**Product brief: 145 mm FPV racing quadcopter frame**

**Who and why**
- Flying clubs, schools and hobby pilots buy small racers from our catalogue and fit their own electronics. They crash often, so they want a cheap, light frame that protects the camera.
- We sell the frame with its camera, without motors, propellers or flight boards.

**Volume and cost**
- 100 a year.
- Direct cost: about 45 euros, including a 15 euro camera.

**Size and mass**
- Motor diagonal 145 mm, for 3 inch (76 mm) propellers.
- Fits a carrying case 150 x 150 x 50 mm inside, propellers off.
- At most 75 g with camera.

**Loads and use**
- Pilot's equipment: 130 g in all. Each motor pulls up to 4.6 N.
- Hard landing: 100 N on any one motor mount, or on the camera's guard.
- Flown outdoors over wet grass; left in parked cars at 60 °C.

**Must fit**
- Motors with M2 holes on 9 to 12 mm circles.
- Flight boards up to 27 mm square, M2 holes at 20 x 20 mm.
- 15 mm battery strap with its 2 mm grip pad.
- Our stock camera: 22 wide, 19 high, 10 g, M2 threads 6 mm apart in each side. Its lens is 13.6 mm across and reaches 18 mm ahead of the middle thread.
- One video antenna with SMA connector, and two receiver antenna wires.

**Camera**
- Tilts from level to at least 50° up, and is reset with hand tools without dismantling the frame.
- At racing angles, 25 to 45°, the lens must lie behind its guard.

**Service**
- Parts that take the knocks are replaced with hand tools.

**Our shop**
- A model-making workshop with mills, lathes, routers, lasers and printers. Outside suppliers mould, cast, stamp, bend and coat, and stock the usual sheet, tube and hardware.

## Design

**What a crash asks of 75 grams**

Frame and equipment together weigh about 0.2 kg, so a 100 N landing is about 50 g of deceleration. Full thrust is only 4.6 N at each motor. The crash therefore sizes the frame, and the mass limit stops me from simply making everything thicker.

The motors form a square of 145/√2 = 102.5 mm. Propellers of 76 mm then clear each other by 26 mm, which leaves a narrow body down the middle for boards and camera.

**One flat plate carries everything**

A moulded frame could have ribbed arms. A mould at some 5,000 euros, spread over three years' 300 frames, adds 17 euros to each, so the cost aim rules it out. Flat sheet needs no tooling.

Separate bolted arms would be cheap to replace. They need a second clamp plate, say 40 x 40 x 2 mm at 5.8 g, and eight screws at 0.5 g. That adds 10 g to a frame I estimate at up to 68 g, which breaks the limit. The arms and body are one piece, and a broken arm costs a new base.

Carbon laminate is the stiffest choice, about three times as stiff as glass cloth. Each base takes a sheet about 130 mm square, and in carbon I expect that to use up a large part of the 30 euros left after the camera. I choose black glass-cloth phenolic, NEMA G-3, and count on 350 MPa in bending and 18 GPa, which the supplier must confirm, since the grade's standard minimum is lower. Paper and cotton grades have about a third of that strength. The weave runs along the arms.

**How thick the arms must be**

An arm is 7 mm wide and about 51 mm long from its root to the motor axis. With the body held, 100 N gives 5,100 N mm. At 4 mm thick the section modulus is 7 x 4²/6 = 18.7 mm³, so the plain arm sees about 273 MPa. At 3 mm it would see 486 MPa and break. At 5 mm the base gains about 7 g and uses up the mass limit. I take 4 mm.

The root must not be weaker than the arm. A slot for cable ties beside each front root would let it crack at about 80 N, so there is none. The narrowest strip there is the 7.5 mm of full thickness between the strap slot and the rear end of the camera mount's slot. If that strip alone carries 100 N, it sees 100 x 54/(7.5 x 4²/6) = 270 MPa, just under the plain arm.

The plate is drilled and routed in one set-up, underside up, because the countersinks are there. Inside corners of 1.1 mm or more let a 2 mm cutter through. Windows lighten the body, and an X of 3 mm bars braces the central one.

**Boards between plates, battery below**

Three stock M3 x 20 hexagon standoffs carry a 1.5 mm top plate of the same laminate. The board pattern sits 13.5 mm behind the centre, so a 27 mm board clears the front standoffs by 1 mm at their flats.

The battery goes underneath, because the antennas and the guard take the top. All screw heads above it are sunk into the base, because a lithium cell dented in a belly landing can catch fire. Left proud, the camera mount's two button heads would stand 1.4 mm below the base, with only 0.6 mm of the soft grip pad over steel. They slide in recesses 5.2 mm wide and 1.6 mm deep, and clamp on the 2.4 mm of plate that remains.

The board holes are countersunk, so the pilot uses countersunk M2 screws there. The rear pair leaves a rim of 0.5 mm at the plate's edge, which may chip but carries no load.

**Guarding a lens narrower than its camera**

Hanging the camera between two guards would put them 22 mm apart, with over 4 mm open on each side of the lens. I set two hoops 15 mm apart instead, so that they flank the lens with 0.7 mm on each side. The wider camera body turns inside their 15.7 mm inner radius.

The hoops are 2 mm laminate, 4.4 mm wide, with low teeth out to 21.3 mm. Left and right are the same piece. Each end is screwed to a knurled M3 x 15 spacer, pressed into a printed bracket.

**Setting tilt and set-back**

The camera needs its own mount: a U of 1 mm aluminium 5052, laser-cut, bent and anodised. The middle thread on each side is the pivot. The lower one runs in an arc slot of 6 mm radius that allows 0 to 60°.

Friction holds the angle. The 10 g camera at 50 g pulls with 5 N, on a lever of 5 mm at most, so it asks for 0.025 N m. I estimate the grip at 0.2 N m, to be tested.

The cheeks are bent 1° open, about 0.3 mm a side at the pivot, so that the camera drops in. Drawing them shut costs about 110 MPa (3Etδ/2L² with L = 17 mm), against a yield of about 190.

The mount slides in long slots of the base, up to 10.1 mm back at 32° tilt. Fully forward gives the clearest view, but the lens rim then stands outside the hoops' plain ring. Moved 4 mm back, it lies inside the ring from 25 to 45°.

**Printed parts in one filament**

Four bumpers, two hoop brackets and an antenna holder have shapes that would each need a mould, so they are filament-printed without supports. PLA softens near 60 °C, which the parked car rules out. TPU would cushion better, but the brackets must hold pressed spacers rigidly, and one filament for all seven prints keeps the work cheap. They are PETG.

An M3 screw at 0.4 N m clamps with about 0.4/(0.2 x 0.003) = 670 N. Under a pan head that is 40 MPa on the plastic, which would creep. Steel sleeves, 4 x 2.5 mm, carry the load through the four bracket lugs. The antenna holder has no sleeve, so its screw gets only 0.15 N m.

Each bumper is a shoe that grips its pad by three small beads. Later the motor's screws clamp its 1.6 mm sole. Pad and sole are 5.6 mm together, so the pilot uses M2 x 8 screws with washers.

**Leads**

The frame has no cable of its own. The camera's lead comes with the flight controller and plugs into the camera's back. The top plate has a 14 x 10 mm window for leads; the upper bracket covers its front half and leaves 7 x 10 mm open. The SMA connector passes through holder and plate, and the receiver wires through two tubes.

**Assembly and repair**

1. Bumpers are pressed on from below.
2. The nose bracket goes on with its spacer, sleeves, screws and nuts.
3. The camera is fitted to its mount on the bench, then screwed to the base, 4 mm back from fully forward.
4. Standoffs, top plate, upper bracket and antenna holder follow.
5. The hoops come last, because they cover the front upper screws.

A hoop comes off with two screws. All frame screws have a dry nylon patch, since liquid thread lock can crack PETG.

**Check against the brief**

- Diagonal and case: met; 145 mm, and 128.6 x 128.6 x 43 mm over bumpers and hoops. The battery and the video antenna must come off too.
- Mass: the limit is 75 g, and my own target was 62 g. With glass cloth at 1.8 g/cm³ and solid prints I estimate 68 g; to be weighed.
- Propellers: met, but the camera's lower screw head comes within 1.7 mm of the propeller circle at full tilt.
- Thrust with 130 g aboard: 4.6 x 51/18.7 = 13 MPa in the plain arm. I estimate 0.6 mm of lift at a front motor, and arms that ring at 120 to 160 Hz, which the pilot's filters must handle; to be tested.
- 100 N on a motor mount: not yet shown when the body is held, and to be tested. The plain arm sees 273 MPa and a front root 270 MPa, against 350. That leaves a factor of 350/273 = 1.28 for the higher stress at rounded corners; at the rear I estimate cracking at 115 N. In free flight I estimate at most 190 MPa, to be tested. The front root's sum leaves out its twist, 100 N on a lever of about 25 mm. I must add that and have the 350 MPa confirmed; if either fails, the base needs wider roots or epoxy glass cloth.
- 100 N on the guard: estimated 85 MPa in the hoop for a push from above; to be tested. A push from the side bends the hoop across its 2 mm and is still to be calculated; it may call for thicker hoops.
- Motors: the hole pattern is met. The bumper's plastic sole creeps under the motor screws, to about 170 N a screw by estimate; to be tested.
- Boards: met; boards over 28 mm don't fit.
- Strap: met; its hold is to be tested. The front standoffs stand between the slots, so each end must turn back round its wing's outer edge. A slot that narrowed to 12.6 mm there would bunch the webbing, so that edge runs straight for 15.2 mm between its rounded corners. The wings this takes add about 0.3 g.
- Antennas: met. One screw holds the holder as sold; two empty lugs can take more.
- Tilt: met, 0 to 60° with the mount forward. The camera passes the nose nuts by only about 0.35 mm.
- Lens behind guard: met with the mount 4 mm back, by at least 0.2 mm. The mount is drawn fully forward, so the shop must set it back before sale.
- Resetting and repair: met with hand tools; set-back needs the battery off.
- Wet grass and 60 °C: to be tested. The frame's steel is plated or stainless. PETG softens only near 80 °C, but the test must show whether its press fits and clamped soles creep at 60 °C.
- Cost: not costed; material, hardware and shop time have to be added up against the 30 euros left after the camera before release. Glass laminate, no moulds, one filament and stock hardware serve it.

design.py (build123d, millimetres) builds the pieces and their assembly, and ends with product, the parts list, where each made piece names the folder of its shop programs. Its other words: bodies: what moves as one, the first standing still; joins: how the copies of a body hold; joints: a tree, each at 0 in the pose drawn; holds_by: the pair that keeps a setting, or hand, or load; stops: copies that meet at the end of a range; cables: drawn only; order: each copy with the way it comes from, and how far; show: about six seconds of the product at work; carries: the load of its use; yearly: how many are made in a year; spec: the ratings, loads, sizes and flows of such a product; drives: what moves each axis; tools: tool points with their payload.

FILE: design.py
"""145 mm FPV racing quadcopter frame for 3 inch propellers, as sold: with its camera, without motors or flight boards."""
from math import cos, radians, sin, sqrt, tan

from build123d import *


# Fasteners
M3, M3_CORE, M3_CLEAR, M3_PITCH = 3, 2.5, 3.2, 0.5
M2, M2_CLEAR, M2_5 = 2, 2.2, 2.5
PAN_D, PAN_H = 5.6, 2.4  # ISO 7045 M3
FLAT_D, FLAT_H, BASE_SCREW_L = 5.5, 1.65, 8  # ISO 7046 M3
BUTTON_D, BUTTON_H = 4.7, 1.4  # ISO 7380 M2.5
CAP_D, CAP_H = 3.8, 2  # ISO 4762 M2
NUT_AF, NUT_H = 5.5, 2.4  # ISO 4032 M3
WASHER_D, WASHER_T = 5, 0.3  # ISO 7089 M2
CLINCH_D, CLINCH_H, CLINCH_HOLE, CLINCH_SHANK = 6.3, 1.5, 4.2, 0.9  # self-clinching nut M2.5
SLEEVE_D, SLEEVE_L = 4, 2.5  # a steel sleeve in each of the cage's four lugs takes the clamp load
INSIDE_R = 1.1  # smallest inside corner of the routed plates

# Base plate: nose toward -x, arms in a true X
BASE_T = 4
BASE_Z = 1.6  # the frame stands on the soles of its bumpers
DECK_Z = BASE_Z + BASE_T
MOTOR_DIAGONAL = 145
MOTOR_R = MOTOR_DIAGONAL / 2
ARM_ANGLES = (45, 135, 225, 315)
ARM_W, ARM_ROOT_R = 7, 3.5
BODY_HALF, BODY_REAR_X = 12.5, 40.3
WING_HALF, WING_Y = 8.9, 21.8
NOSE_BOLT_X, NOSE_R = -34, 3.8
NOSE_BOLT_Y = BODY_HALF - NOSE_R
TAIL_X, TAIL_R, TAIL_TAPER = 45.5, 3.8, 14
STACK = 20  # standard 20 x 20 flight board pattern
STACK_M2_X = 13.5  # a 27 mm board clears the standoffs by 1 at a flat and 0.6 at a corner
STACK_BOLTS = [(STACK_M2_X + x * STACK / 2, y * STACK / 2) for x in (-1, 1) for y in (-1, 1)]
STACK_M3_X = 6.5  # the same square for M3: the standoffs take its front holes, the rear two are spare
POST_X, POST_Y = STACK_M3_X - STACK / 2, STACK / 2
LUG_X = STACK_M3_X + STACK / 2
POSTS = ((POST_X, -POST_Y), (POST_X, POST_Y), (TAIL_X, 0))
NOSE_BOLTS = ((NOSE_BOLT_X, -NOSE_BOLT_Y), (NOSE_BOLT_X, NOSE_BOLT_Y))
SINK_D = 6  # the M3 screws' heads lie inside the plate, so that the battery lies flat
POST_HEAD_SINK, NOSE_HEAD_SINK = 0.2, 0.9  # the nose screws end flush with their nuts
POST_LAND, NOSE_LAND = (sink + FLAT_H - (SINK_D - M3) / 2 for sink in (POST_HEAD_SINK, NOSE_HEAD_SINK))
BOARD_SINK_D, BOARD_HEAD_H = 4, 1.2  # the pilot's board screws are ISO 7046 M2, and lie as deep as the posts' screws
BOARD_LAND = POST_HEAD_SINK + BOARD_HEAD_H - (BOARD_SINK_D - M2) / 2
BRACE_X, BRACE_W = 5.5, 3
BAY_FRONT_X, BAY_REAR_X, BAY_HALF, BAY_FRONT_R = -5.5, 14.3, 8.6, 2
BAY_CUT_X, BAY_CUT_Y = 6.2, 5.3  # the side windows' front corners give way to the board screws
SPINE_HALF, REAR_WINDOW_Y = 1.7, 9.2
REAR_WINDOWS = (  # corners as x, y, radius
    ((16, SPINE_HALF, 1.8), (21.3, SPINE_HALF, 1.8), (23, 7, 1.8), (17.7, 7, 1.8)),
    ((23.9, SPINE_HALF, INSIDE_R), (26.9, SPINE_HALF, INSIDE_R), (29.7, REAR_WINDOW_Y, INSIDE_R), (26.7, REAR_WINDOW_Y, INSIDE_R)),
    ((29.5, SPINE_HALF, INSIDE_R), (40.3, SPINE_HALF, INSIDE_R), (36.6, 5.3, 1.5), (37, REAR_WINDOW_Y, INSIDE_R), (32.2, REAR_WINDOW_Y, 1.5)),
)
STRAP_SLOT = ((-8.7, 14.4, 2.5), (8.7, 14.4, 2.5), (8.7, 18.4, INSIDE_R), (-8.7, 18.4, INSIDE_R))  # 15 mm webbing turns round the straight outer edge
CAMERA_SLOT_PITCH, CAMERA_SLOT_W, CAMERA_SLOT_REAR_X = 6, 3, -8.3
HEAD_SLOT_W, HEAD_SLOT_DEPTH = BUTTON_D + 0.5, BUTTON_H + 0.2  # the camera bracket's screw heads slide inside the plate

# Motor pad, about the motor's axis, +x toward the tip
PAD_HALF, PAD_WIDEST_X, PAD_TIP_X, PAD_TIP_R = 8.4, -0.5, 12.4, 6
PAD_NECK_X = -16.5
MOTOR_CIRCLES = (9, 12)  # standard M2 bolt circles of 11xx to 14xx motors
SHAFT_HOLE, TIP_HOLE, TIP_HOLE_X = 4.8, 3.5, 7.4

# Motor bumper
BUMPER_WALL, BUMPER_TIP_WALL, BUMPER_EDGE_R = 2.1, 2.7, 0.8
BUMPER_H = DECK_Z - 0.2  # its rim ends under the deck, so that a motor seats on the plate
BUMPER_END_X, BUMPER_END_HALF, BUMPER_TAIL_X = -10.8, 5.8, -10
BUMPER_PLAY, BUMPER_LEAD_IN = 0.2, 0.3  # the band stands this far clear of the pad, at its root and at its mouth
BUMPER_GRIP = 0.15  # a bead under the rim stands this far into the pad, where the band can spring out
BEAD_LAND, BEAD_RAMP, BEAD_L = 0.4, 0.6, 3  # one on each flank and one at the tip, far from the band's thin horns
RELIEF_X, RELIEF_DEPTH = -7.5, 0.6  # between the horns the sole is thinner, and bends with them
SOLE_SLOT_W = 2.4  # the motor's screws pass the sole, and clamp it under the pad

# Standoffs and top plate
STANDOFF_L, STANDOFF_AF, STANDOFF_THREAD = 20, 5, 7.5
END_CHAMFER = 0.3
TOP_T, TOP_LOBE_R = 1.5, 3.4
TOP_Z = DECK_Z + STANDOFF_L
ROOF_Z = TOP_Z + TOP_T
TOP_WAIST_X = 30  # under the cup
TOP_WINDOW_X, TOP_WINDOW = 7, (14, 10)  # for the leads of the pilot's boards
TOP_SLOT_X, TOP_SLOT = 35, (11, 3)  # lightens the tail, under the holder's tab

# Cage hoops, in x and z
HOOP_T, HOOP_GAP = 2, 15  # the gap is the length of a stock standoff
HOOP_CENTRE = (-29.5, DECK_Z + 16.1)
HOOP_IN_R, HOOP_OUT_R, TOOTH_R = 15.7, 20.1, 21.3
TOOTH_ANGLES, TOOTH_TOP, TOOTH_ROOT = (90, 135, 180), 20, 26
HOOP_EYE_R, HOOP_FILLET = 3.6, 1.2
NOSE_PIN, UPPER_PIN = (-41.7, DECK_Z + 4), (3.4, ROOF_Z + 6.4)
HOOP_BAR_LOW, HOOP_BAR_HIGH = UPPER_PIN[1], UPPER_PIN[1] + 5.2
HOOP_HOLE_R, HOOP_HOLE_ANGLES, HOOP_BAR_HOLE = 17.9, (85, 135, 185), (-13.5, HOOP_BAR_LOW + 2.4)

# Printed brackets and their cross spacers
BLOCK_HALF, BLOCK_EDGE_R, BLOCK_ROOT_R = 3.6, 1.5, 2
LUG_T, LUG_R, LUG_BLEND_R = SLEEVE_L, 3.7, 2
NOSE_LUG_T, NUT_TRAP_AF = 3, NUT_AF + 0.2  # each nut lies in a shallow hexagon seat, on its sleeve
LUG_HOLE = SLEEVE_D + 0.2
NOSE_FOOT_X, UPPER_FOOT_X = -31, -4  # where each foot ends between its lugs
SPACER_D, SPACER_BORE = 4.5, 4.4  # the knurled spacer is pushed in warm, and ends flush
LEAD_IN, BED_CHAMFER = 0.4, 0.4

# Antenna holder
CUP_X, CUP_D, CUP_BORE, CUP_H, CUP_RIM_R = 24, 14, 11.2, 9, 0.5
SMA_HOLE = 6.5  # passes an SMA antenna connector
SOCKET_D, SOCKET_BORE, SOCKET_H, SOCKET_RIM_R = 4.8, 2.5, 6.8, 0.4
SOCKET_REACH, SOCKET_ANGLE = 9.3, 56  # from the cup's axis
SOCKET_NECK = (1, 2, 6)  # the web that ties each tube to the cup
WEB_T, WEB_HALF, RING_LUG_T, TAB_T, TAB_R = 1.8, 9, 2.2, 2.6, 4.3

# Camera: a 22 x 19 mm FPV camera, z along its view from the pivot
CAMERA_PIVOT = (-29.7, DECK_Z + 18)
TILT = 32
TILT_MIN, TILT_MAX = 0, 60  # the ends of the bracket's arc slot
CAMERA_W, CAMERA_H, CAMERA_CORNER_R, CAMERA_WALL = 22, 19, 1.2, 1
CAMERA_FRONT, CAMERA_SEAM, CAMERA_BACK = 3.4, -8.4, -9.6
BACK_CHAMFER = 1  # round the back cover
PANEL_INSET, PANEL_Z, PANEL_STEP = 1.2, 3.8, 0.6
BOSS_D, BOSS_Z, NECK_D, NECK_Z = 17.4, 5.2, 15.4, 7
INSERT_PITCH, INSERT_D, INSERT_L = 6, 3.4, 3.5
LENS_THREAD, LENS_D, LENS_HEAD_Z, LENS_FRONT_Z = 12, 13.6, 14, 18  # M12 x 0.5 lens mount
GLASS_D, GLASS_SEAT_Z = 10.6, 16.2
BEZEL_R = 0.6
RING_D, RING_T, RING_KNURLS, RING_GROOVE = 15, 2.4, 48, 0.4
ROOM_Z, BOARD_Z, BOARD_T = -2.6, -5, 1
CASE_SCREW_D, CASE_SCREW_L, CASE_SCREW_INSET = 1.6, 5, 3
CASE_HOLE_D, CASE_HEAD_D, CASE_HEAD_H, CASE_SEAT = 1.8, 2.8, 1.1, 2.4
CASE_THREAD_END, CASE_PITCH, LENS_PITCH = -1.9, 0.35, 0.5
SENSOR, PROCESSOR, PROCESSOR_X = (8, 8, 1.2), (7, 7, 1), -3
PLUG_X, PLUG_SIZE, PLUG_DEPTH, PLUG_PITCH, PLUG_PINS = 4, (3.4, 8.2), 3.4, 1.25, 4
LENS_REAR_Z, LENS_STEP_Z, LENS_REAR_R, LENS_STOP_R = 1, 8, 3, 2.2
CAMERA_GAP = 0.4  # round board and socket

# Camera bracket
SHEET_T, BEND_R = 1, 1
CHEEK_Y = CAMERA_W / 2  # as clamped
FORK_FLARE = 1  # degrees: as bent, each cheek stands 0.3 clear of the camera at the pivot, until its screws draw it in
FOOT_FRONT_X, FOOT_REAR_X = -29.6, -19.6
FOOT_BOLT_X = (FOOT_FRONT_X + FOOT_REAR_X) / 2  # two screws through the base's slots, into clinch nuts in the foot
FOOT_BOLTS = ((FOOT_BOLT_X, -CAMERA_SLOT_PITCH), (FOOT_BOLT_X, CAMERA_SLOT_PITCH))
CAMERA_SLOT_FRONT_X = FOOT_BOLT_X - M2_5 / 2  # the screws stand at the slots' front ends
SET_BACK_MAX = 10.1  # there the camera meets the top plate
CHEEK = [(x, DECK_Z + height, radius) for x, height, radius in (
    (FOOT_FRONT_X, 0, 0), (FOOT_REAR_X, 0, 0), (FOOT_REAR_X, 3.6, 2), (-24.4, 9.8, 5), (-28.1, 22.3, 2.8), (-39.3, 15.6, 2.7), (FOOT_FRONT_X, 4.4, 2),
)]
PIVOT_HOLE = 2.3


def polar(radius, angle, centre=(0, 0)):
    return centre[0] + radius * cos(radians(angle)), centre[1] + radius * sin(radians(angle))


def nearest(sketch, point):
    return min(sketch.vertices(), key=lambda v: (v.X - point[0]) ** 2 + (v.Y - point[1]) ** 2)


def rounded(corners):
    """A polygon through corners (x, y, radius)."""
    points = [c[:2] for c in corners]
    if sum(a[0] * b[1] - a[1] * b[0] for a, b in zip(points, points[1:] + points[:1])) < 0:
        points.reverse()
    with BuildSketch() as shape:
        Polygon(*points, align=None)
        for x, y, radius in corners:
            if radius:
                fillet(nearest(shape, (x, y)), radius)
    return shape.sketch


def inside_corners(sketch):
    """The corners at which the outline of a sketch in the making turns inward."""
    face = sketch.face()
    edges = face.outer_wire().order_edges()
    turns = [(a @ 1, (a % 1).cross(b % 0).dot(face.normal_at())) for a, b in zip(edges, edges[1:] + edges[:1])]
    return [nearest(sketch, tuple(point)) for point, turn in turns if turn < -0.01]


def flipped(corners):
    """The same corners on the other side of the centre line."""
    return [(x, -y, radius) for x, y, radius in reversed(corners)]


def pad_nose(half, tip_x):
    """The outer half of a motor pad's egg: a flank that runs into the tip's radius, on each side."""
    tip_r = PAD_TIP_R + half - PAD_HALF
    run = tip_x - tip_r - PAD_WIDEST_X
    flank_r = (run**2 + half**2 - tip_r**2) / (2 * (half - tip_r))
    share = flank_r / (flank_r - tip_r)
    x, y = PAD_WIDEST_X + run * share, half - flank_r + (flank_r - half) * share
    with BuildLine() as line:
        RadiusArc((PAD_WIDEST_X, half), (x, y), flank_r)
        ThreePointArc((x, y), (tip_x, 0), (x, -y))
        RadiusArc((x, -y), (PAD_WIDEST_X, -half), flank_r)
    return line.line


def pad_outline(inset=0.0):
    """A motor pad from its neck to its tip."""
    half, neck = PAD_HALF - inset, ARM_W / 2 - inset
    nose = pad_nose(half, PAD_TIP_X - inset)
    with BuildSketch() as pad:
        with BuildLine():
            add(nose)
            for side in (1, -1):
                waist = ((PAD_WIDEST_X + PAD_NECK_X) / 2, side * (half + neck) / 2)
                TangentArc((PAD_WIDEST_X, side * half), waist, tangent=(-1, 0))
                TangentArc((PAD_NECK_X, side * neck), waist, tangent=(1, 0))
            Line((PAD_NECK_X, neck), (PAD_NECK_X, -neck))
        make_face()
    return pad.sketch


def motor_slots(width):
    """Four radial slots that span both bolt circles."""
    with BuildSketch() as slots:
        with PolarLocations(sum(MOTOR_CIRCLES) / 4, 4, start_angle=45):
            SlotCenterToCenter((MOTOR_CIRCLES[1] - MOTOR_CIRCLES[0]) / 2, width)
    return slots.sketch


def base_outline():
    """Body, strap wings, tail and four arms with their pads."""
    edge = ARM_W / sqrt(2)  # an arm's edge, measured along x from its diagonal
    neck = (MOTOR_R + PAD_NECK_X) / sqrt(2)
    notch = (WING_HALF + WING_Y - edge) / 2
    arm = [(BODY_HALF + edge, BODY_HALF, ARM_ROOT_R), (neck + edge / 2, neck - edge / 2, 0), (neck - edge / 2, neck + edge / 2, 0), (notch, notch + edge, 2.5), (WING_HALF, WING_Y, 2)]
    apex = TAIL_X + TAIL_R / sin(radians(TAIL_TAPER))
    half = [
        (BODY_REAR_X, (apex - BODY_REAR_X) * tan(radians(TAIL_TAPER)), 1.5), (BODY_REAR_X, BODY_HALF, 2),
        *arm, *[(-x, y, radius) for x, y, radius in reversed(arm)],
        (NOSE_BOLT_X - NOSE_R, BODY_HALF, NOSE_R),
    ]
    body, pad = rounded([(apex, 0, TAIL_R), *half, *flipped(half)]), pad_outline()
    with BuildSketch() as outline:
        add(body)
        with PolarLocations(MOTOR_R, len(ARM_ANGLES), ARM_ANGLES[0]):
            add(pad)
    return outline.sketch


def base_windows():
    """The X-braced bay, the rear windows and the slots for strap and camera bracket."""
    gap, r = BRACE_W / sqrt(2), INSIDE_R
    front, rear = BRACE_X - gap - BAY_FRONT_X, BAY_REAR_X - BRACE_X - gap
    ends = [
        [(BRACE_X - gap, 0, r), (BAY_FRONT_X, front, BAY_FRONT_R), (BAY_FRONT_X, -front, BAY_FRONT_R)],
        [(BRACE_X + gap, 0, r), (BAY_REAR_X, -rear, r), (BAY_REAR_X, rear, r)],
    ]
    side = [(BRACE_X, gap, r), (BRACE_X + BAY_HALF - gap, BAY_HALF, r), (BAY_CUT_X, BAY_HALF, 2), (BRACE_X - BAY_CUT_Y + gap, BAY_CUT_Y, r)]
    pairs = [side, STRAP_SLOT, *REAR_WINDOWS]
    shapes = [rounded(corners) for corners in (*ends, *pairs, *map(flipped, pairs))]
    with BuildSketch() as windows:
        add(shapes)
        with Locations(((CAMERA_SLOT_FRONT_X + CAMERA_SLOT_REAR_X) / 2, 0)), GridLocations(0, CAMERA_SLOT_PITCH, 1, 3):
            SlotOverall(CAMERA_SLOT_REAR_X - CAMERA_SLOT_FRONT_X, CAMERA_SLOT_W)
    return windows.sketch


def make_base_plate():
    outline, windows, slots = base_outline(), base_windows(), motor_slots(M2_CLEAR)
    with BuildPart() as plate:
        with BuildSketch():
            add(outline)
            add(windows, mode=Mode.SUBTRACT)
            with PolarLocations(MOTOR_R, len(ARM_ANGLES), ARM_ANGLES[0]):
                add(slots, mode=Mode.SUBTRACT)
        extrude(amount=BASE_T)
        with BuildSketch():  # recesses for the heads of the camera bracket's screws
            with Locations((FOOT_BOLT_X + SET_BACK_MAX / 2, 0)), GridLocations(0, 2 * CAMERA_SLOT_PITCH, 1, 2):
                SlotCenterToCenter(SET_BACK_MAX, HEAD_SLOT_W)
        extrude(amount=HEAD_SLOT_DEPTH, mode=Mode.SUBTRACT)
        with PolarLocations(MOTOR_R, len(ARM_ANGLES), ARM_ANGLES[0]):
            Hole(SHAFT_HOLE / 2)
        with PolarLocations(MOTOR_R + TIP_HOLE_X, len(ARM_ANGLES), ARM_ANGLES[0]):
            Hole(TIP_HOLE / 2)
        with Locations(*STACK_BOLTS), Locations(Location((0, 0, BOARD_LAND), (180, 0, 0))):
            CounterSinkHole(M2_CLEAR / 2, BOARD_SINK_D / 2, counter_sink_angle=90)
        with Locations((LUG_X, POST_Y), (LUG_X, -POST_Y)):
            Hole(M3_CLEAR / 2)
        for bolts, land in ((POSTS, POST_LAND), (NOSE_BOLTS, NOSE_LAND)):
            with Locations(*bolts), Locations(Location((0, 0, land), (180, 0, 0))):
                CounterSinkHole(M3_CLEAR / 2, SINK_D / 2, counter_sink_angle=90)
    return plate.part


def make_top_plate():
    half = [(TAIL_X, TAIL_R, 0), (TOP_WAIST_X, TAIL_R, 8), (LUG_X, POST_Y, 0), (POST_X, POST_Y, 0)]
    web = rounded(half + flipped(half))
    with BuildPart() as plate:
        with BuildSketch() as outline:
            add(web)
            with Locations((TAIL_X, 0)):
                Circle(TAIL_R)
            with Locations((STACK_M3_X, 0)), GridLocations(STACK, STACK, 2, 2):
                Circle(TOP_LOBE_R)
            for side in (1, -1):
                for x, y in ((POST_X, POST_Y - TOP_LOBE_R), (POST_X + TOP_LOBE_R, POST_Y), (LUG_X - TOP_LOBE_R, POST_Y), (LUG_X + TOP_LOBE_R, POST_Y - 1)):
                    fillet(nearest(outline, (x, side * y)), 2)
            with Locations((TOP_WINDOW_X, 0)):
                RectangleRounded(*TOP_WINDOW, 2, mode=Mode.SUBTRACT)
            with Locations((TOP_SLOT_X, 0)):
                SlotOverall(*TOP_SLOT, mode=Mode.SUBTRACT)
        extrude(amount=TOP_T)
        with Locations((STACK_M3_X, 0)), GridLocations(STACK, STACK, 2, 2):
            Hole(M3_CLEAR / 2)
        with Locations((TAIL_X, 0)):
            Hole(M3_CLEAR / 2)
        with Locations((CUP_X, 0)):
            Hole(SMA_HOLE / 2)
    return plate.part


def make_cage_hoop():
    """Drawn flat: its x and y are the frame's x and z."""
    def on_ring(radius, z, side=1):
        return HOOP_CENTRE[0] + side * sqrt(radius**2 - (z - HOOP_CENTRE[1]) ** 2), z

    def at(radius, angle):
        return polar(radius, angle, HOOP_CENTRE)

    shoulder, armpit = on_ring(HOOP_OUT_R, HOOP_BAR_HIGH), on_ring(HOOP_IN_R, HOOP_BAR_LOW)
    heel_r = HOOP_BAR_HIGH - HOOP_BAR_LOW
    throat, heel = (UPPER_PIN[0] - HOOP_EYE_R, HOOP_BAR_LOW), (UPPER_PIN[0] + HOOP_EYE_R, HOOP_BAR_LOW)
    toe = (NOSE_PIN[0] - HOOP_EYE_R, NOSE_PIN[1] - HOOP_EYE_R)
    shin = (toe[0], HOOP_CENTRE[1] - sqrt(HOOP_OUT_R**2 - (toe[0] - HOOP_CENTRE[0]) ** 2))
    instep = on_ring(HOOP_IN_R, NOSE_PIN[1] + HOOP_EYE_R, -1)
    roots = [shoulder]
    with BuildPart() as hoop:
        with BuildSketch() as outline:
            with BuildLine():
                RadiusArc(heel, (heel[0] - heel_r, HOOP_BAR_HIGH), -heel_r)
                Line((heel[0] - heel_r, HOOP_BAR_HIGH), shoulder)
                for angle in TOOTH_ANGLES:
                    rise, fall = at(HOOP_OUT_R, angle - TOOTH_ROOT / 2), at(HOOP_OUT_R, angle + TOOTH_ROOT / 2)
                    crest = at(TOOTH_R, angle - TOOTH_TOP / 2), at(TOOTH_R, angle + TOOTH_TOP / 2)
                    RadiusArc(roots[-1], rise, -HOOP_OUT_R)
                    Line(rise, crest[0])
                    RadiusArc(*crest, -TOOTH_R)
                    Line(crest[1], fall)
                    roots += [rise, fall]
                RadiusArc(roots[-1], shin, -HOOP_OUT_R)
                Polyline(shin, toe, (NOSE_PIN[0], toe[1]))
                CenterArc(NOSE_PIN, HOOP_EYE_R, -90, 180)
                Line((NOSE_PIN[0], instep[1]), instep)
                ThreePointArc(instep, at(HOOP_IN_R, TOOTH_ANGLES[1]), armpit)
                Line(armpit, throat)
                CenterArc(UPPER_PIN, HOOP_EYE_R, 180, 180)
            make_face()
            for corner in (*roots, shin, toe, instep, throat):
                fillet(nearest(outline, corner), HOOP_FILLET)
        extrude(amount=HOOP_T)
        with Locations(NOSE_PIN, UPPER_PIN):
            Hole(M3_CLEAR / 2)
        with Locations(HOOP_BAR_HOLE, *[at(HOOP_HOLE_R, angle) for angle in HOOP_HOLE_ANGLES]):
            Hole(M2 / 2)
    return hoop.part


def make_motor_bumper():
    """A shoe: a C-shaped band that grips the pad by three beads, on a sole with the pad's holes; z = 0 is the floor."""
    half = PAD_HALF + BUMPER_WALL
    nose, slots = pad_nose(half, PAD_TIP_X + BUMPER_TIP_WALL), motor_slots(SOLE_SLOT_W)
    seat, bead, mouth = pad_outline(-BUMPER_PLAY), pad_outline(BUMPER_GRIP), pad_outline(-BUMPER_LEAD_IN)
    bead_top = BUMPER_H - BEAD_RAMP
    bead_foot = bead_top - BEAD_LAND - BEAD_RAMP
    with BuildPart() as bumper:
        with BuildSketch():
            with BuildLine():
                add(nose)
                for side in (1, -1):
                    flank = TangentArc((PAD_WIDEST_X, side * half), (BUMPER_END_X, side * BUMPER_END_HALF), tangent=(-1, 0))
                TangentArc(flank @ 1, (BUMPER_END_X, BUMPER_END_HALF), tangent=flank % 1)
            make_face()
        extrude(amount=BUMPER_H)
        fillet(bumper.faces().sort_by(Axis.Z)[-1].edges(), BUMPER_EDGE_R)
        chamfer(bumper.faces().sort_by(Axis.Z)[0].edges(), BED_CHAMFER)
        with BuildSketch(Plane.XY.offset(BASE_Z)):
            add(seat)
        extrude(amount=bead_foot - BASE_Z, mode=Mode.SUBTRACT)
        for z, outline in ((bead_foot, seat), (bead_top - BEAD_LAND, bead), (bead_top, bead), (BUMPER_H, mouth)):  # bead and lead-in
            with BuildSketch(Plane.XY.offset(z)):
                add(outline)
        loft(ruled=True, mode=Mode.SUBTRACT)
        with BuildSketch(Plane.XY.offset(BASE_Z)):  # the seat between the beads, and the opening for the arm
            add(seat)
            with Locations((PAD_WIDEST_X, 0)):
                Rectangle(BEAD_L, 2 * half, mode=Mode.SUBTRACT)
            with Locations((PAD_TIP_X, 0)):
                Rectangle(BEAD_L, BEAD_L, mode=Mode.SUBTRACT)
            with Locations((BUMPER_TAIL_X, 0)):
                Rectangle(PAD_HALF, 2 * half, align=(Align.MAX, Align.CENTER))
        extrude(amount=BASE_T, mode=Mode.SUBTRACT)
        with BuildSketch(Plane.XY.offset(BASE_Z)):  # the relief between the horns
            add(seat)
            with Locations((RELIEF_X, 0)):
                Rectangle(PAD_HALF, 2 * half, align=(Align.MAX, Align.CENTER), mode=Mode.INTERSECT)
            with Locations((BUMPER_END_X, 0)):
                Rectangle(PAD_HALF, 2 * half, align=(Align.MAX, Align.CENTER))
        extrude(amount=-RELIEF_DEPTH, mode=Mode.SUBTRACT)
        with BuildSketch():
            add(slots)
        extrude(amount=BASE_Z, mode=Mode.SUBTRACT)
        Hole(SHAFT_HOLE / 2)
        with Locations((TIP_HOLE_X, 0)):
            Hole(TIP_HOLE / 2)
    return bumper.part


def bracket_foot(pin_x, half_width, bolt_x, bolt_y, rear_x, lug_r, blend_r):
    """The plan of a bracket: a bar under its block, blended into two lugs."""
    toe_x = pin_x + (BLOCK_HALF if pin_x > bolt_x else -BLOCK_HALF)
    with BuildSketch() as foot:
        with Locations(((toe_x + rear_x) / 2, 0)):
            Rectangle(abs(toe_x - rear_x), 2 * half_width)
        with Locations((bolt_x, bolt_y), (bolt_x, -bolt_y)):
            Circle(lug_r)
        fillet(inside_corners(foot), blend_r)
    return foot.sketch


def nose_foot():
    return bracket_foot(NOSE_PIN[0], HOOP_GAP / 2, NOSE_BOLT_X, NOSE_BOLT_Y, NOSE_FOOT_X, NOSE_R, INSIDE_R)


def upper_foot():
    return bracket_foot(UPPER_PIN[0], POST_Y, POST_X, POST_Y, UPPER_FOOT_X, LUG_R, LUG_BLEND_R)


def hoop_bracket(foot, lug_t, pin, floor_z, bolts):
    """A block between the hoops, blended into a foot with two lugs; z = 0 is the foot's sole."""
    x, height = pin[0], pin[1] - floor_z
    way = 1 if bolts[0][0] > x else -1  # toward the lugs
    root = (x + way * (BLOCK_HALF + BLOCK_ROOT_R), lug_t + BLOCK_ROOT_R)
    with BuildPart() as bracket:
        extrude(foot, amount=lug_t)
        with BuildSketch(Plane.XZ) as block:
            with Locations((x, 0)):
                Rectangle(2 * BLOCK_HALF, height + BLOCK_HALF, align=(Align.CENTER, Align.MIN))
            fillet(block.vertices().group_by(Axis.Y)[-1], BLOCK_EDGE_R)
            with Locations((root[0] - way * BLOCK_ROOT_R / 2, root[1] - BLOCK_ROOT_R / 2)):
                Rectangle(BLOCK_ROOT_R, BLOCK_ROOT_R)
            with Locations(root):
                Circle(BLOCK_ROOT_R, mode=Mode.SUBTRACT)
        extrude(amount=HOOP_GAP / 2, both=True)
        with Locations(*bolts):
            Hole(LUG_HOLE / 2)
        with Locations(*[Location((x, side * HOOP_GAP / 2, height), (-90 * side, 0, 0)) for side in (1, -1)]):
            CounterSinkHole(SPACER_BORE / 2, SPACER_BORE / 2 + LEAD_IN, counter_sink_angle=90)
    return bracket.part


def make_nose_bracket():
    body = hoop_bracket(nose_foot(), NOSE_LUG_T, NOSE_PIN, DECK_Z, NOSE_BOLTS)
    with BuildPart() as bracket:
        add(body)
        with BuildSketch(Plane.XY.offset(SLEEVE_L)), Locations(*NOSE_BOLTS):
            RegularPolygon(NUT_TRAP_AF / 2, 6, major_radius=False)
        extrude(amount=NOSE_LUG_T - SLEEVE_L, mode=Mode.SUBTRACT)
    return bracket.part


def make_upper_bracket():
    return hoop_bracket(upper_foot(), LUG_T, UPPER_PIN, ROOF_Z, POSTS[:2])


def make_antenna_holder():
    """A cup on a thin web, with a ring lug at each front corner, a tube on each side and a tab to the tail standoff."""
    ahead, standing = (Align.MIN, Align.CENTER), (Align.CENTER, Align.CENTER, Align.MIN)
    lugs = ((LUG_X, POST_Y), (LUG_X, -POST_Y))
    sockets = [Location((*polar(SOCKET_REACH, a, (CUP_X, 0)), 0), (0, 0, a)) for a in (SOCKET_ANGLE, -SOCKET_ANGLE)]
    with BuildPart() as holder:
        with BuildSketch():  # web
            Polygon((LUG_X, WEB_HALF), (LUG_X, -WEB_HALF), (CUP_X, -CUP_D / 2), (CUP_X, CUP_D / 2), align=None)
        extrude(amount=WEB_T)
        with Locations(*lugs):
            Cylinder(LUG_R, RING_LUG_T, align=standing)
        with BuildSketch():  # tab
            with Locations((CUP_X, 0)):
                Rectangle(TAIL_X - CUP_X, 2 * TAB_R, align=ahead)
            with Locations((TAIL_X, 0)):
                Circle(TAB_R)
        extrude(amount=TAB_T)
        with Locations((CUP_X, 0)):
            Cylinder(CUP_D / 2, CUP_H, align=standing)
        with Locations((CUP_X, 0, CUP_H)):
            CounterBoreHole(SMA_HOLE / 2, CUP_BORE / 2, CUP_H - WEB_T)
        fillet(holder.faces().sort_by(Axis.Z)[-1].edges(), CUP_RIM_R)
        with Locations(*sockets):
            Cylinder(SOCKET_D / 2, SOCKET_H, align=standing)
            Hole(SOCKET_BORE / 2)
        fillet(holder.edges().filter_by_position(Axis.Z, SOCKET_H, SOCKET_H), SOCKET_RIM_R)
        with Locations(*sockets), Locations((-SOCKET_D / 2, 0)):
            Box(*SOCKET_NECK, align=standing)
        with Locations(*lugs, (TAIL_X, 0)):
            Hole(M3_CLEAR / 2)
    return holder.part


def make_standoff():
    """A stock hexagon standoff, M3 at both ends"""
    with BuildPart() as standoff:
        with BuildSketch():
            RegularPolygon(STANDOFF_AF / 2, 6, major_radius=False)
        extrude(amount=STANDOFF_L)
        Hole(M3_CORE / 2)
        with Locations((0, 0, STANDOFF_L), Location((0, 0, 0), (180, 0, 0))):
            Hole(M3 / 2, STANDOFF_THREAD)
    return standoff.part


def make_cross_spacer():
    """A stock round standoff, knurled and tapped M3 right through"""
    with BuildPart() as spacer:
        Cylinder(SPACER_D / 2, HOOP_GAP)
        chamfer(spacer.edges().filter_by(GeomType.CIRCLE), END_CHAMFER)
        Hole(M3 / 2)
    return spacer.part


def make_lug_sleeve():
    with BuildPart() as sleeve:
        Cylinder(SLEEVE_D / 2, SLEEVE_L, align=(Align.CENTER, Align.CENTER, Align.MIN))
        Hole(M3_CLEAR / 2)
    return sleeve.part


def bracket_cheek():
    """One side of the camera bracket in x and z, with its pivot hole and the arc slot that sets the tilt range."""
    outline = rounded(CHEEK)
    with BuildSketch() as cheek:
        add(outline)
        with BuildLine(mode=Mode.PRIVATE) as track:
            CenterArc(CAMERA_PIVOT, INSERT_PITCH, 270 - TILT_MAX, TILT_MAX - TILT_MIN)
        SlotArc(track.wire(), PIVOT_HOLE, mode=Mode.SUBTRACT)
        with Locations(CAMERA_PIVOT):
            Circle(PIVOT_HOLE / 2, mode=Mode.SUBTRACT)
    return cheek.sketch


def make_camera_bracket():
    cheek, outer, height = bracket_cheek(), CHEEK_Y + SHEET_T, CAMERA_PIVOT[1]
    with BuildPart() as bracket:
        with BuildSketch(Plane.YZ):
            with Locations((0, DECK_Z + height)):
                RectangleRounded(2 * outer, 2 * height, BEND_R + SHEET_T)
                RectangleRounded(2 * CHEEK_Y, 2 * (height - SHEET_T), BEND_R, mode=Mode.SUBTRACT)
        extrude(amount=min(x for x, _, _ in CHEEK))
        with BuildSketch(Plane.XZ):
            add(cheek)
        extrude(amount=outer + 1, both=True, mode=Mode.INTERSECT)
        with Locations((0, 0, DECK_Z + SHEET_T)), Locations(*FOOT_BOLTS):
            Hole(CLINCH_HOLE / 2, SHEET_T)
    return bracket.part


# The camera is one bought unit.
INSERT_SEATS = [Location((step * INSERT_PITCH, side * CAMERA_W / 2, 0), (-90 * side, 0, 0)) for side in (-1, 1) for step in (0, -1, 1)]
CASE_SCREWS = [(x * (CAMERA_H / 2 - CASE_SCREW_INSET), y * (CAMERA_W / 2 - CASE_SCREW_INSET)) for x in (-1, 1) for y in (-1, 1)]


def make_camera_housing():
    post = 2 * (CASE_SCREW_INSET - CAMERA_WALL)
    with BuildPart() as housing:
        with BuildSketch(Plane.XY.offset(CAMERA_SEAM)):
            RectangleRounded(CAMERA_H, CAMERA_W, CAMERA_CORNER_R)
        extrude(amount=CAMERA_FRONT - CAMERA_SEAM)
        chamfer(housing.faces().sort_by(Axis.Z)[-1].edges(), 0.7)
        for inset, top in ((PANEL_INSET, (CAMERA_FRONT + PANEL_Z) / 2), (PANEL_INSET + PANEL_STEP, PANEL_Z)):  # the stepped front panel
            with BuildSketch():
                RectangleRounded(CAMERA_H - 2 * inset, CAMERA_W - 2 * inset, 0.5)
            extrude(amount=top)
        for diameter, top in ((BOSS_D, BOSS_Z), (NECK_D, NECK_Z)):
            with BuildSketch():
                Circle(diameter / 2)
            extrude(amount=top)
            chamfer(housing.faces().sort_by(Axis.Z)[-1].edges(), 0.4)
        with BuildSketch(Plane.XY.offset(CAMERA_SEAM)):
            RectangleRounded(CAMERA_H - 2 * CAMERA_WALL, CAMERA_W - 2 * CAMERA_WALL, 0.5)
        extrude(amount=ROOM_Z - CAMERA_SEAM, mode=Mode.SUBTRACT)
        with BuildSketch(Plane.XY.offset(ROOM_Z)):  # posts for the board
            with Locations(*CASE_SCREWS):
                Rectangle(post, post)
        extrude(amount=BOARD_Z + BOARD_T - ROOM_Z)
        Hole(LENS_THREAD / 2)
        with Locations(*INSERT_SEATS):
            Hole(INSERT_D / 2, INSERT_L)
        with Locations(*[Location((x, y, BOARD_Z + BOARD_T), (180, 0, 0)) for x, y in CASE_SCREWS]):
            Hole(CASE_SCREW_D / 2, CASE_THREAD_END - BOARD_Z - BOARD_T)
    return housing.part


def make_camera_back():
    # Its four posts hold the board down
    with BuildPart() as back:
        with BuildSketch(Plane.XY.offset(CAMERA_BACK)):
            RectangleRounded(CAMERA_H, CAMERA_W, CAMERA_CORNER_R)
        extrude(amount=CAMERA_SEAM - CAMERA_BACK)
        chamfer(back.faces().sort_by(Axis.Z)[0].edges(), BACK_CHAMFER)
        with BuildSketch(Plane.XY.offset(CAMERA_SEAM)):
            with Locations(*CASE_SCREWS):
                Circle(CASE_HOLE_D)
        extrude(amount=BOARD_Z - CAMERA_SEAM)
        with Locations(*[Location((x, y, CAMERA_BACK), (180, 0, 0)) for x, y in CASE_SCREWS]):
            CounterBoreHole(CASE_HOLE_D / 2, CASE_HEAD_D / 2 + 0.1, CASE_SEAT)
        with Locations((PLUG_X, 0, CAMERA_SEAM)):
            Box(PLUG_SIZE[0] + CAMERA_GAP, PLUG_SIZE[1] + CAMERA_GAP, PLUG_DEPTH, mode=Mode.SUBTRACT)
    return back.part


def make_camera_board():
    # Image sensor in front, video processor behind
    with BuildPart() as board:
        with BuildSketch(Plane.XY.offset(BOARD_Z)):
            RectangleRounded(CAMERA_H - 2 * CAMERA_WALL - CAMERA_GAP, CAMERA_W - 2 * CAMERA_WALL - CAMERA_GAP, 0.5)
            with Locations(*CASE_SCREWS):
                Circle(CASE_HOLE_D / 2, mode=Mode.SUBTRACT)
        extrude(amount=BOARD_T)
        with Locations((0, 0, BOARD_Z + BOARD_T)):
            Box(*SENSOR, align=(Align.CENTER, Align.CENTER, Align.MIN))
        with Locations((PROCESSOR_X, 0, BOARD_Z)):
            Box(*PROCESSOR, align=(Align.CENTER, Align.CENTER, Align.MAX))
    return board.part


def make_camera_socket():
    # Keyed 1.25 mm socket for supply, ground, video and menu
    with BuildPart() as socket:
        with BuildSketch(Plane.XY.offset(BOARD_Z)):
            Rectangle(*PLUG_SIZE)
        extrude(amount=CAMERA_BACK - BOARD_Z)
        with BuildSketch(Plane.XY.offset(CAMERA_BACK)):
            Rectangle(PLUG_SIZE[0] - 1.2, PLUG_SIZE[1] - 1.2)
            with Locations((1, 0)):
                Rectangle(0.8, 3)
            with GridLocations(0, PLUG_PITCH, 1, PLUG_PINS):
                Rectangle(0.4, 0.4, mode=Mode.SUBTRACT)
        extrude(amount=PLUG_DEPTH, mode=Mode.SUBTRACT)
    return socket.part


def make_case_screw():
    # Through back and board into the housing
    with BuildPart() as screw:
        Cylinder(CASE_HEAD_D / 2, CASE_HEAD_H, align=(Align.CENTER, Align.CENTER, Align.MIN))
        Cylinder(CASE_SCREW_D / 2, CASE_SCREW_L, align=(Align.CENTER, Align.CENTER, Align.MAX))
        with Locations((0, 0, CASE_HEAD_H)), PolarLocations(0, 2, angular_range=180):
            Box(1.8, 0.4, 1.2, mode=Mode.SUBTRACT)
    return screw.part


def make_camera_insert():
    with BuildPart() as insert:
        Cylinder(INSERT_D / 2, INSERT_L, align=(Align.CENTER, Align.CENTER, Align.MAX))
        CounterSinkHole(M2 / 2, M2 / 2 + 0.2, counter_sink_angle=90)
    return insert.part


def make_lens_barrel():
    thread, head = LENS_THREAD / 2, LENS_D / 2
    with BuildPart() as barrel:
        with BuildSketch(Plane.XZ) as section:
            Polygon(
                (LENS_REAR_R, LENS_REAR_Z), (thread, LENS_REAR_Z), (thread, LENS_HEAD_Z - 1), (head, LENS_HEAD_Z), (head, LENS_FRONT_Z),
                (GLASS_D / 2 + 0.3, LENS_FRONT_Z), (GLASS_D / 2, LENS_FRONT_Z - 0.6), (GLASS_D / 2, GLASS_SEAT_Z),
                (LENS_STOP_R, GLASS_SEAT_Z), (LENS_STOP_R, LENS_STEP_Z), (LENS_REAR_R, LENS_STEP_Z), align=None,
            )
            fillet(nearest(section, (head, LENS_FRONT_Z)), BEZEL_R)
        revolve(axis=Axis.Z)
    return barrel.part


def make_lens_glass():
    with BuildPart() as glass:
        with BuildSketch(Plane.XZ):
            with BuildLine():
                rim = (GLASS_D / 2, GLASS_SEAT_Z + 0.6)
                Polyline((0, LENS_FRONT_Z - 0.1), (0, GLASS_SEAT_Z), (GLASS_D / 2, GLASS_SEAT_Z), rim)
                TangentArc((0, LENS_FRONT_Z - 0.1), rim, tangent=(1, 0))
            make_face()
        revolve(axis=Axis.Z)
    return glass.part


def make_lock_ring():
    with BuildPart() as ring:
        with BuildSketch(Plane.XY.offset(NECK_Z)):
            Circle(RING_D / 2)
            Circle(LENS_THREAD / 2, mode=Mode.SUBTRACT)
            with PolarLocations(RING_D / 2, RING_KNURLS):
                Rectangle(0.45, 0.45, rotation=45, mode=Mode.SUBTRACT)
        extrude(amount=RING_T)
        with BuildSketch(Plane.XY.offset(NECK_Z + RING_T / 3)):  # parts the knurl into two rows
            Circle(RING_D / 2 + RING_GROOVE)
            Circle(RING_D / 2 - RING_GROOVE, mode=Mode.SUBTRACT)
        extrude(amount=RING_GROOVE, mode=Mode.SUBTRACT)
    return ring.part


def cross_recess(top):
    """The recess of an M3 screw, down from the top of its head."""
    with BuildPart() as recess:
        for plane in (Plane.XZ, Plane.YZ):
            with BuildSketch(plane):
                Polygon((-0.5, top - 1.7), (0.5, top - 1.7), (1.6, top), (-1.6, top), align=None)
            extrude(amount=0.35, both=True)
    return recess.part


def make_pan_screw(length):
    """ISO 7045 M3"""
    recess = cross_recess(PAN_H)
    with BuildPart() as screw:
        Cylinder(PAN_D / 2, PAN_H, align=(Align.CENTER, Align.CENTER, Align.MIN))
        fillet(screw.edges().sort_by(Axis.Z)[-1], 1.3)
        Cylinder(M3 / 2, length, align=(Align.CENTER, Align.CENTER, Align.MAX))
        chamfer(screw.edges().sort_by(Axis.Z)[0], 0.35)
        add(recess, mode=Mode.SUBTRACT)
    return screw.part


def make_countersunk_screw(length):
    """ISO 7046 M3; z = 0 is the top of its head"""
    recess, cone = cross_recess(0), (FLAT_D - M3) / 2
    with BuildPart() as screw:
        with BuildSketch(Plane.XZ):
            Polygon((0, 0), (0, -length), (M3 / 2, -length), (M3 / 2, -FLAT_H), (FLAT_D / 2, cone - FLAT_H), (FLAT_D / 2, 0), align=None)
        revolve(axis=Axis.Z)
        chamfer(screw.faces().sort_by(Axis.Z)[0].edges(), 0.35)
        add(recess, mode=Mode.SUBTRACT)
    return screw.part


def make_button_screw(length):
    """ISO 7380 M2.5"""
    with BuildPart() as screw:
        with BuildSketch(Plane.XZ):
            with BuildLine():
                Polyline((0.95, BUTTON_H), (0, BUTTON_H), (0, -length), (M2_5 / 2, -length), (M2_5 / 2, 0), (BUTTON_D / 2, 0), (BUTTON_D / 2, 0.2))
                RadiusArc((0.95, BUTTON_H), (BUTTON_D / 2, 0.2), 3)
            make_face()
        revolve(axis=Axis.Z)
        chamfer(screw.faces().sort_by(Axis.Z)[0].edges(), 0.3)
        with BuildSketch(Plane.XY.offset(BUTTON_H)):
            RegularPolygon(0.75, 6, major_radius=False)
        extrude(amount=-0.9, mode=Mode.SUBTRACT)
    return screw.part


def make_cap_screw(length):
    """ISO 4762 M2"""
    with BuildPart() as screw:
        Cylinder(CAP_D / 2, CAP_H, align=(Align.CENTER, Align.CENTER, Align.MIN))
        chamfer(screw.edges().sort_by(Axis.Z)[-1], 0.2)
        Cylinder(M2 / 2, length, align=(Align.CENTER, Align.CENTER, Align.MAX))
        chamfer(screw.edges().sort_by(Axis.Z)[0], 0.24)
        with BuildSketch(Plane.XY.offset(CAP_H)):
            RegularPolygon(0.75, 6, major_radius=False)
        extrude(amount=-1.1, mode=Mode.SUBTRACT)
    return screw.part


def make_nut():
    """ISO 4032 M3"""
    with BuildPart() as nut:
        Cylinder(NUT_AF * 0.58, NUT_H, align=(Align.CENTER, Align.CENTER, Align.MIN))
        chamfer(nut.edges().filter_by(GeomType.CIRCLE), NUT_AF * 0.07)
        with BuildSketch():
            RegularPolygon(NUT_AF / 2, 6, major_radius=False)
        extrude(amount=NUT_H, mode=Mode.INTERSECT)
        Hole(M3 / 2)
    return nut.part


def make_clinch_nut():
    with BuildPart() as nut:
        Cylinder(CLINCH_D / 2, CLINCH_H, align=(Align.CENTER, Align.CENTER, Align.MIN))
        Cylinder(CLINCH_HOLE / 2, CLINCH_SHANK, align=(Align.CENTER, Align.CENTER, Align.MAX))
        Hole(M2_5 / 2)
    return nut.part


def make_washer():
    """ISO 7089 M2"""
    with BuildPart() as washer:
        Cylinder(WASHER_D / 2, WASHER_T, align=(Align.CENTER, Align.CENTER, Align.MIN))
        Hole(M2_CLEAR / 2)
    return washer.part

if __name__ == "__main__":
    bumper, standoff, spacer, hoop = make_motor_bumper(), make_standoff(), make_cross_spacer(), make_cage_hoop()
    base_screw, frame_screw, hoop_screw = make_countersunk_screw(BASE_SCREW_L), make_pan_screw(10), make_pan_screw(8)
    camera_screw, bracket_screw, washer = make_cap_screw(4), make_button_screw(6), make_washer()
    nose_nut, clinch_nut, sleeve = make_nut(), make_clinch_nut(), make_lug_sleeve()
    insert, case_screw = make_camera_insert(), make_case_screw()

    DOWN, ACROSS, FLAT_AFT = (180, 0, 0), (90, 0, 0), (0, 0, 30)
    lugs = [*[(x, y, DECK_Z) for x, y in NOSE_BOLTS], *[(x, y, ROOF_Z) for x, y in POSTS[:2]]]
    sunk = [(x, y, BASE_Z + sink) for bolts, sink in ((POSTS, POST_HEAD_SINK), (NOSE_BOLTS, NOSE_HEAD_SINK)) for x, y in bolts]
    camera = Location((CAMERA_PIVOT[0], 0, CAMERA_PIVOT[1]), (0, TILT - 90, 0))
    screwed_seats = [camera * seat * Location((0, 0, SHEET_T)) for seat in INSERT_SEATS[:2] + INSERT_SEATS[3:5]]

    assembly = Compound(children=[
        Location((0, 0, BASE_Z)) * make_base_plate(),  # Base plate-1
        *[Location((*polar(MOTOR_R, a), 0), (0, 0, a)) * bumper for a in ARM_ANGLES],  # Motor bumper
        *[Location((x, y, DECK_Z), FLAT_AFT) * standoff for x, y in POSTS],  # Standoff
        Location((0, 0, TOP_Z)) * make_top_plate(),  # Top plate-1
        Location((0, 0, DECK_Z)) * make_nose_bracket(),  # Nose bracket-1
        Location((0, 0, ROOF_Z)) * make_upper_bracket(),  # Upper bracket-1
        Location((0, 0, ROOF_Z)) * make_antenna_holder(),  # Antenna holder-1
        *[Location(lug) * sleeve for lug in lugs],  # Lug sleeve
        *[Location((x, 0, z), ACROSS) * spacer for x, z in (NOSE_PIN, UPPER_PIN)],  # Cross spacer
        *[Location((0, y, 0), ACROSS) * hoop for y in (-HOOP_GAP / 2, HOOP_GAP / 2 + HOOP_T)],  # Cage hoop
        *[Location(head, DOWN) * base_screw for head in sunk],  # Base screw, thread lock
        *[Location((x, y, ROOF_Z + t)) * frame_screw for (x, y), t in zip(POSTS, (LUG_T, LUG_T, TAB_T))],  # Frame screw, thread lock
        *[Location((x, y, DECK_Z + SLEEVE_L)) * nose_nut for x, y in NOSE_BOLTS],  # Nose nut
        *[Location((x, s * (HOOP_GAP / 2 + HOOP_T), z), (-90 * s, 0, 0)) * hoop_screw for s in (-1, 1) for x, z in (NOSE_PIN, UPPER_PIN)],  # Hoop screw, thread lock
        Location((0, 0, 0)) * make_camera_bracket(),  # Camera bracket-1
        *[Location((x, y, BASE_Z + HEAD_SLOT_DEPTH), DOWN) * bracket_screw for x, y in FOOT_BOLTS],  # Bracket screw, thread lock
        *[Location((x, y, DECK_Z + SHEET_T)) * clinch_nut for x, y in FOOT_BOLTS],  # Bracket nut
        camera * make_camera_housing(),  # Camera housing-1
        camera * make_camera_back(),  # Camera back-1
        camera * make_camera_board(),  # Camera board-1
        camera * Location((PLUG_X, 0, 0)) * make_camera_socket(),  # Camera socket-1
        camera * make_lens_barrel(),  # Lens barrel-1
        camera * make_lens_glass(),  # Lens glass-1
        camera * make_lock_ring(),  # Lens lock ring-1
        *[camera * seat * insert for seat in INSERT_SEATS],  # Camera insert
        *[camera * Location((x, y, CAMERA_BACK + CASE_SEAT), DOWN) * case_screw for x, y in CASE_SCREWS],  # Camera case screw
        *[seat * washer for seat in screwed_seats],  # Washer
        *[seat * Location((0, 0, WASHER_T)) * camera_screw for seat in screwed_seats],  # Camera screw, thread lock
    ])


def copies(name, *numbers):
    return [f"{name}-{n}" for n in numbers]


def thread(male, d, pitch, start, end, at=(0, 0)):
    return {"male": male, "d": d, "pitch": pitch, "from": [*at, start], "to": [*at, end]}


def put(names, way, travel=15):
    return {"put": names, "from": way, "travel": travel}


UP, BELOW, LEFT, RIGHT = [0, 0, 1], [0, 0, -1], [0, -1, 0], [0, 1, 0]
# black glass-cloth phenolic, NEMA G-3 (350 MPa in bending, E 18 GPa), with the weave along the arms
PLATE = {"material": "phenolic laminate", "finish": "#3c3d40 plastic"}
PRINT = {"material": "PETG", "finish": "#ff8c14 plastic"}
BLACK_STEEL = "black zinc-plated steel"
PAYLOAD_KG = 0.13  # the pilot's motors, propellers, boards and battery
MOTOR_THRUST = 4.6  # N, a 1404 motor on four cells
KNOCK = 100  # N, a hard landing on one pad or hoop: 50 g on the flying mass, and at most 190 MPa at a front arm's root
CAMERA = "FPV camera 22 x 19 mm, M12 lens, 5-36 V 0.5 W"
CAMERA_PARTS = [
    "Camera housing-1", "Camera back-1", "Camera board-1", "Camera socket-1", "Lens barrel-1", "Lens glass-1", "Lens lock ring-1",
    *copies("Camera insert", 1, 2, 3, 4, 5, 6), *copies("Camera case screw", 1, 2, 3, 4),
]

product = {
    "name": "FPV racing quadcopter frame",
    "yearly": 100,
    "pieces": {
        "Base plate": {"folder": "base_plate", **PLATE},
        "Top plate": {"folder": "top_plate", **PLATE},
        "Cage hoop": {"folder": "cage_hoop", **PLATE, "finish": "#232427 plastic"},
        "Motor bumper": {"folder": "motor_bumper", **PRINT},
        "Nose bracket": {"folder": "nose_bracket", **PRINT},
        "Upper bracket": {"folder": "upper_bracket", **PRINT},
        "Antenna holder": {"folder": "antenna_holder", **PRINT},
        "Camera bracket": {"folder": "camera_bracket", "material": "aluminium 5052-H32", "finish": "#161618 anodised"},
        "Standoff": {"bought": "hexagon standoff M3 x 20, female-female, 5 across flats", "material": "aluminium 6061-T6", "finish": "#161618 anodised", "grams": 0.85,
                     "threads": [thread(False, M3, M3_PITCH, 0, STANDOFF_THREAD), thread(False, M3, M3_PITCH, STANDOFF_L, STANDOFF_L - STANDOFF_THREAD)]},
        "Cross spacer": {"bought": "round standoff M3 x 15, female-female, 4.5 across, knurled", "material": "aluminium 6061-T6", "finish": "aluminium", "grams": 0.4,
                         "threads": [thread(False, M3, M3_PITCH, -HOOP_GAP / 2, HOOP_GAP / 2)]},
        "Lug sleeve": {"bought": "spacer sleeve 4 x 3.2 x 2.5", "material": "stainless steel 304", "finish": "stainless steel", "grams": 0.09},
        # M3 at 0.4 N m (0.15 on the antenna holder's tab), M2.5 at 0.25, M2 at 0.2. The thread lock is a dry nylon patch
        "Base screw, thread lock": {"bought": "countersunk screw ISO 7046 M3 x 8", "material": "steel", "finish": BLACK_STEEL, "grams": 0.5,
                                    "threads": [thread(True, M3, M3_PITCH, -FLAT_H, -BASE_SCREW_L)]},
        "Frame screw, thread lock": {"bought": "ISO7045 M3x10", "finish": BLACK_STEEL},
        "Hoop screw, thread lock": {"bought": "ISO7045 M3x8", "finish": BLACK_STEEL},
        "Nose nut": {"bought": "ISO4032 M3", "finish": BLACK_STEEL},
        "Bracket screw, thread lock": {"bought": "ISO7380 M2.5x6", "finish": BLACK_STEEL},
        "Bracket nut": {"bought": "CLINCH M2.5", "finish": BLACK_STEEL},
        "Camera screw, thread lock": {"bought": "ISO4762 M2x4", "finish": "stainless steel"},
        "Washer": {"bought": "ISO7089 M2", "finish": BLACK_STEEL},
        "Camera housing": {"bought": CAMERA, "material": "ABS", "finish": "black plastic", "grams": 2.6,
                           "threads": [thread(False, LENS_THREAD, LENS_PITCH, NECK_Z, ROOM_Z),
                                       *[thread(False, CASE_SCREW_D, CASE_PITCH, BOARD_Z + BOARD_T, CASE_THREAD_END, at) for at in CASE_SCREWS]]},
        "Camera back": {"bought": CAMERA, "material": "ABS", "finish": "black plastic", "grams": 0.6},
        "Camera board": {"bought": CAMERA, "material": "FR4", "finish": "green plastic", "grams": 1.1},
        "Camera socket": {"bought": CAMERA, "material": "PA6", "finish": "white plastic", "grams": 0.1},
        "Lens barrel": {"bought": CAMERA, "material": "aluminium 6061-T6", "finish": "#161618 anodised", "grams": 3.4,
                        "threads": [thread(True, LENS_THREAD, LENS_PITCH, LENS_HEAD_Z - 1, LENS_REAR_Z)]},
        "Lens glass": {"bought": CAMERA, "material": "glass", "finish": "#231a22 glass", "grams": 0.3},
        "Lens lock ring": {"bought": CAMERA, "material": "aluminium 6061-T6", "finish": "#161618 anodised", "grams": 0.4,
                           "threads": [thread(False, LENS_THREAD, LENS_PITCH, NECK_Z, NECK_Z + RING_T)]},
        "Camera insert": {"bought": CAMERA, "material": "brass C360", "finish": "brass", "grams": 0.17, "threads": [thread(False, M2, 0.4, 0, -INSERT_L)]},
        "Camera case screw": {"bought": CAMERA, "material": "steel", "finish": "blackened steel", "grams": 0.13,
                              "threads": [thread(True, CASE_SCREW_D, CASE_PITCH, 0, -CASE_SCREW_L)]},
    },
    "bodies": {
        "frame": ["Base plate-1"],
        "camera mount": ["Camera bracket-1", *copies("Bracket screw, thread lock", 1, 2), *copies("Bracket nut", 1, 2)],
        "camera": [*CAMERA_PARTS, *copies("Camera screw, thread lock", 1, 2, 3, 4), *copies("Washer", 1, 2, 3, 4)],
    },
    "joins": [
        *[[shoe, "Base plate-1", "press"] for shoe in copies("Motor bumper", 1, 2, 3, 4)],
        ["Cross spacer-1", "Nose bracket-1", "press"],
        ["Cross spacer-2", "Upper bracket-1", "press"],
        *[[nut, "Camera bracket-1", "press"] for nut in copies("Bracket nut", 1, 2)],
        *[[insert, "Camera housing-1", "press"] for insert in copies("Camera insert", 1, 2, 3, 4, 5, 6)],  # knurled and set in hot by the camera's maker
        ["Camera socket-1", "Camera board-1", "solder"],
        ["Lens glass-1", "Lens barrel-1", "glue"],
    ],
    "joints": [{
        "name": "camera set-back", "type": "slide", "on": "frame", "moves": "camera mount", "at": [FOOT_BOLT_X, 0, DECK_Z], "axis": [1, 0, 0],
        "range": [0, SET_BACK_MAX], "holds_by": ["Camera bracket-1", "Base plate-1"],
    }, {
        "name": "camera tilt", "type": "hinge", "on": "camera mount", "moves": "camera", "at": [CAMERA_PIVOT[0], 0, CAMERA_PIVOT[1]], "axis": [0, 1, 0],
        "range": [TILT_MIN - TILT, TILT_MAX - TILT], "holds_by": ["Camera housing-1", "Camera bracket-1"],
    }],
    "drives": [],  # the frame is sold without motors, and the camera is set by hand
    "stops": [
        {"joint": "camera set-back", "at": 0, "between": ["Bracket screw, thread lock-1", "Base plate-1"]},
        {"joint": "camera set-back", "at": SET_BACK_MAX, "between": ["Camera back-1", "Top plate-1"]},  # at the tilt as drawn; at others the bracket screws' heads may meet the ends of their recesses first
        *[{"joint": "camera tilt", "at": end - TILT, "between": ["Camera screw, thread lock-2", "Camera bracket-1"]} for end in (TILT_MIN, TILT_MAX)],
    ],
    # Supply: the only load is the camera, 5 to 36 V and 0.5 W, through the keyed socket in its back.
    # Its lead comes with the pilot's flight controller, so the frame has no cable of its own.
    "cables": [],
    "order": [
        {"put": ["Base plate-1"]},
        put(copies("Motor bumper", 1, 2, 3, 4), BELOW),
        {"group": "nose", "steps": [{"put": ["Nose bracket-1"]}, put(["Cross spacer-1"], LEFT, 20)]},
        put(["@nose"], UP),
        put(copies("Lug sleeve", 1, 2), UP),
        put(copies("Base screw, thread lock", 4, 5), BELOW),
        put(copies("Nose nut", 1, 2), UP),
        {"group": "camera", "steps": [
            {"put": ["Camera bracket-1"]},
            put(copies("Bracket nut", 1, 2), UP, 25),
            put(CAMERA_PARTS, UP, 35),
            put(copies("Washer", 1, 2), LEFT),
            put(copies("Camera screw, thread lock", 1, 2), LEFT),
            put(copies("Washer", 3, 4), RIGHT),
            put(copies("Camera screw, thread lock", 3, 4), RIGHT),
        ]},
        put(["@camera"], UP),
        put(copies("Bracket screw, thread lock", 1, 2), BELOW),
        put(copies("Standoff", 1, 2, 3), UP),
        put(copies("Base screw, thread lock", 1, 2, 3), BELOW),
        put(["Top plate-1"], UP),
        {"group": "upper", "steps": [{"put": ["Upper bracket-1"]}, put(["Cross spacer-2"], LEFT, 20)]},
        put(["@upper"], UP),
        put(copies("Lug sleeve", 3, 4), UP),
        put(["Antenna holder-1"], UP),
        put(copies("Frame screw, thread lock", 1, 2, 3), UP),
        put(["Cage hoop-1"], LEFT, 20),
        put(copies("Hoop screw, thread lock", 1, 2), LEFT),
        put(["Cage hoop-2"], RIGHT, 20),
        put(copies("Hoop screw, thread lock", 3, 4), RIGHT),
    ],
    "show": [
        {"move": {"camera tilt": TILT_MIN - TILT}, "seconds": 1},
        {"move": {"camera tilt": TILT_MAX - TILT}, "seconds": 1.8},
        {"move": {"camera tilt": 0}, "seconds": 1},
        {"move": {"camera set-back": SET_BACK_MAX}, "seconds": 1.1},
        {"move": {"camera set-back": 0}, "seconds": 1.1},
    ],
    "tools": [{"on": "Base plate-1", "at": [0, 0, BASE_Z], "payload_kg": PAYLOAD_KG}],
    "carries": [{"on": ["Base plate-1"], "newtons": 4 * MOTOR_THRUST}],  # the pull of all four motors, which the body bears at full throttle
    "spec": {
        "grams": 62,
        "loads": [
            *[{"on": "Base plate-1", "newtons": MOTOR_THRUST, "way": UP, "at": [*polar(MOTOR_R, a), DECK_Z]} for a in ARM_ANGLES],
            {"on": "Base plate-1", "newtons": KNOCK, "way": UP, "at": [*polar(MOTOR_R, ARM_ANGLES[1]), DECK_Z]},
            {"on": "Cage hoop-1", "newtons": KNOCK, "way": BELOW, "at": [HOOP_CENTRE[0], -(HOOP_GAP + HOOP_T) / 2, HOOP_CENTRE[1] + TOOTH_R]},
        ],
        "mates": [["Base plate-1", f"holes {STACK}"], *[["Base plate-1", f"PCD {d}"] for d in MOTOR_CIRCLES]],
    },
}
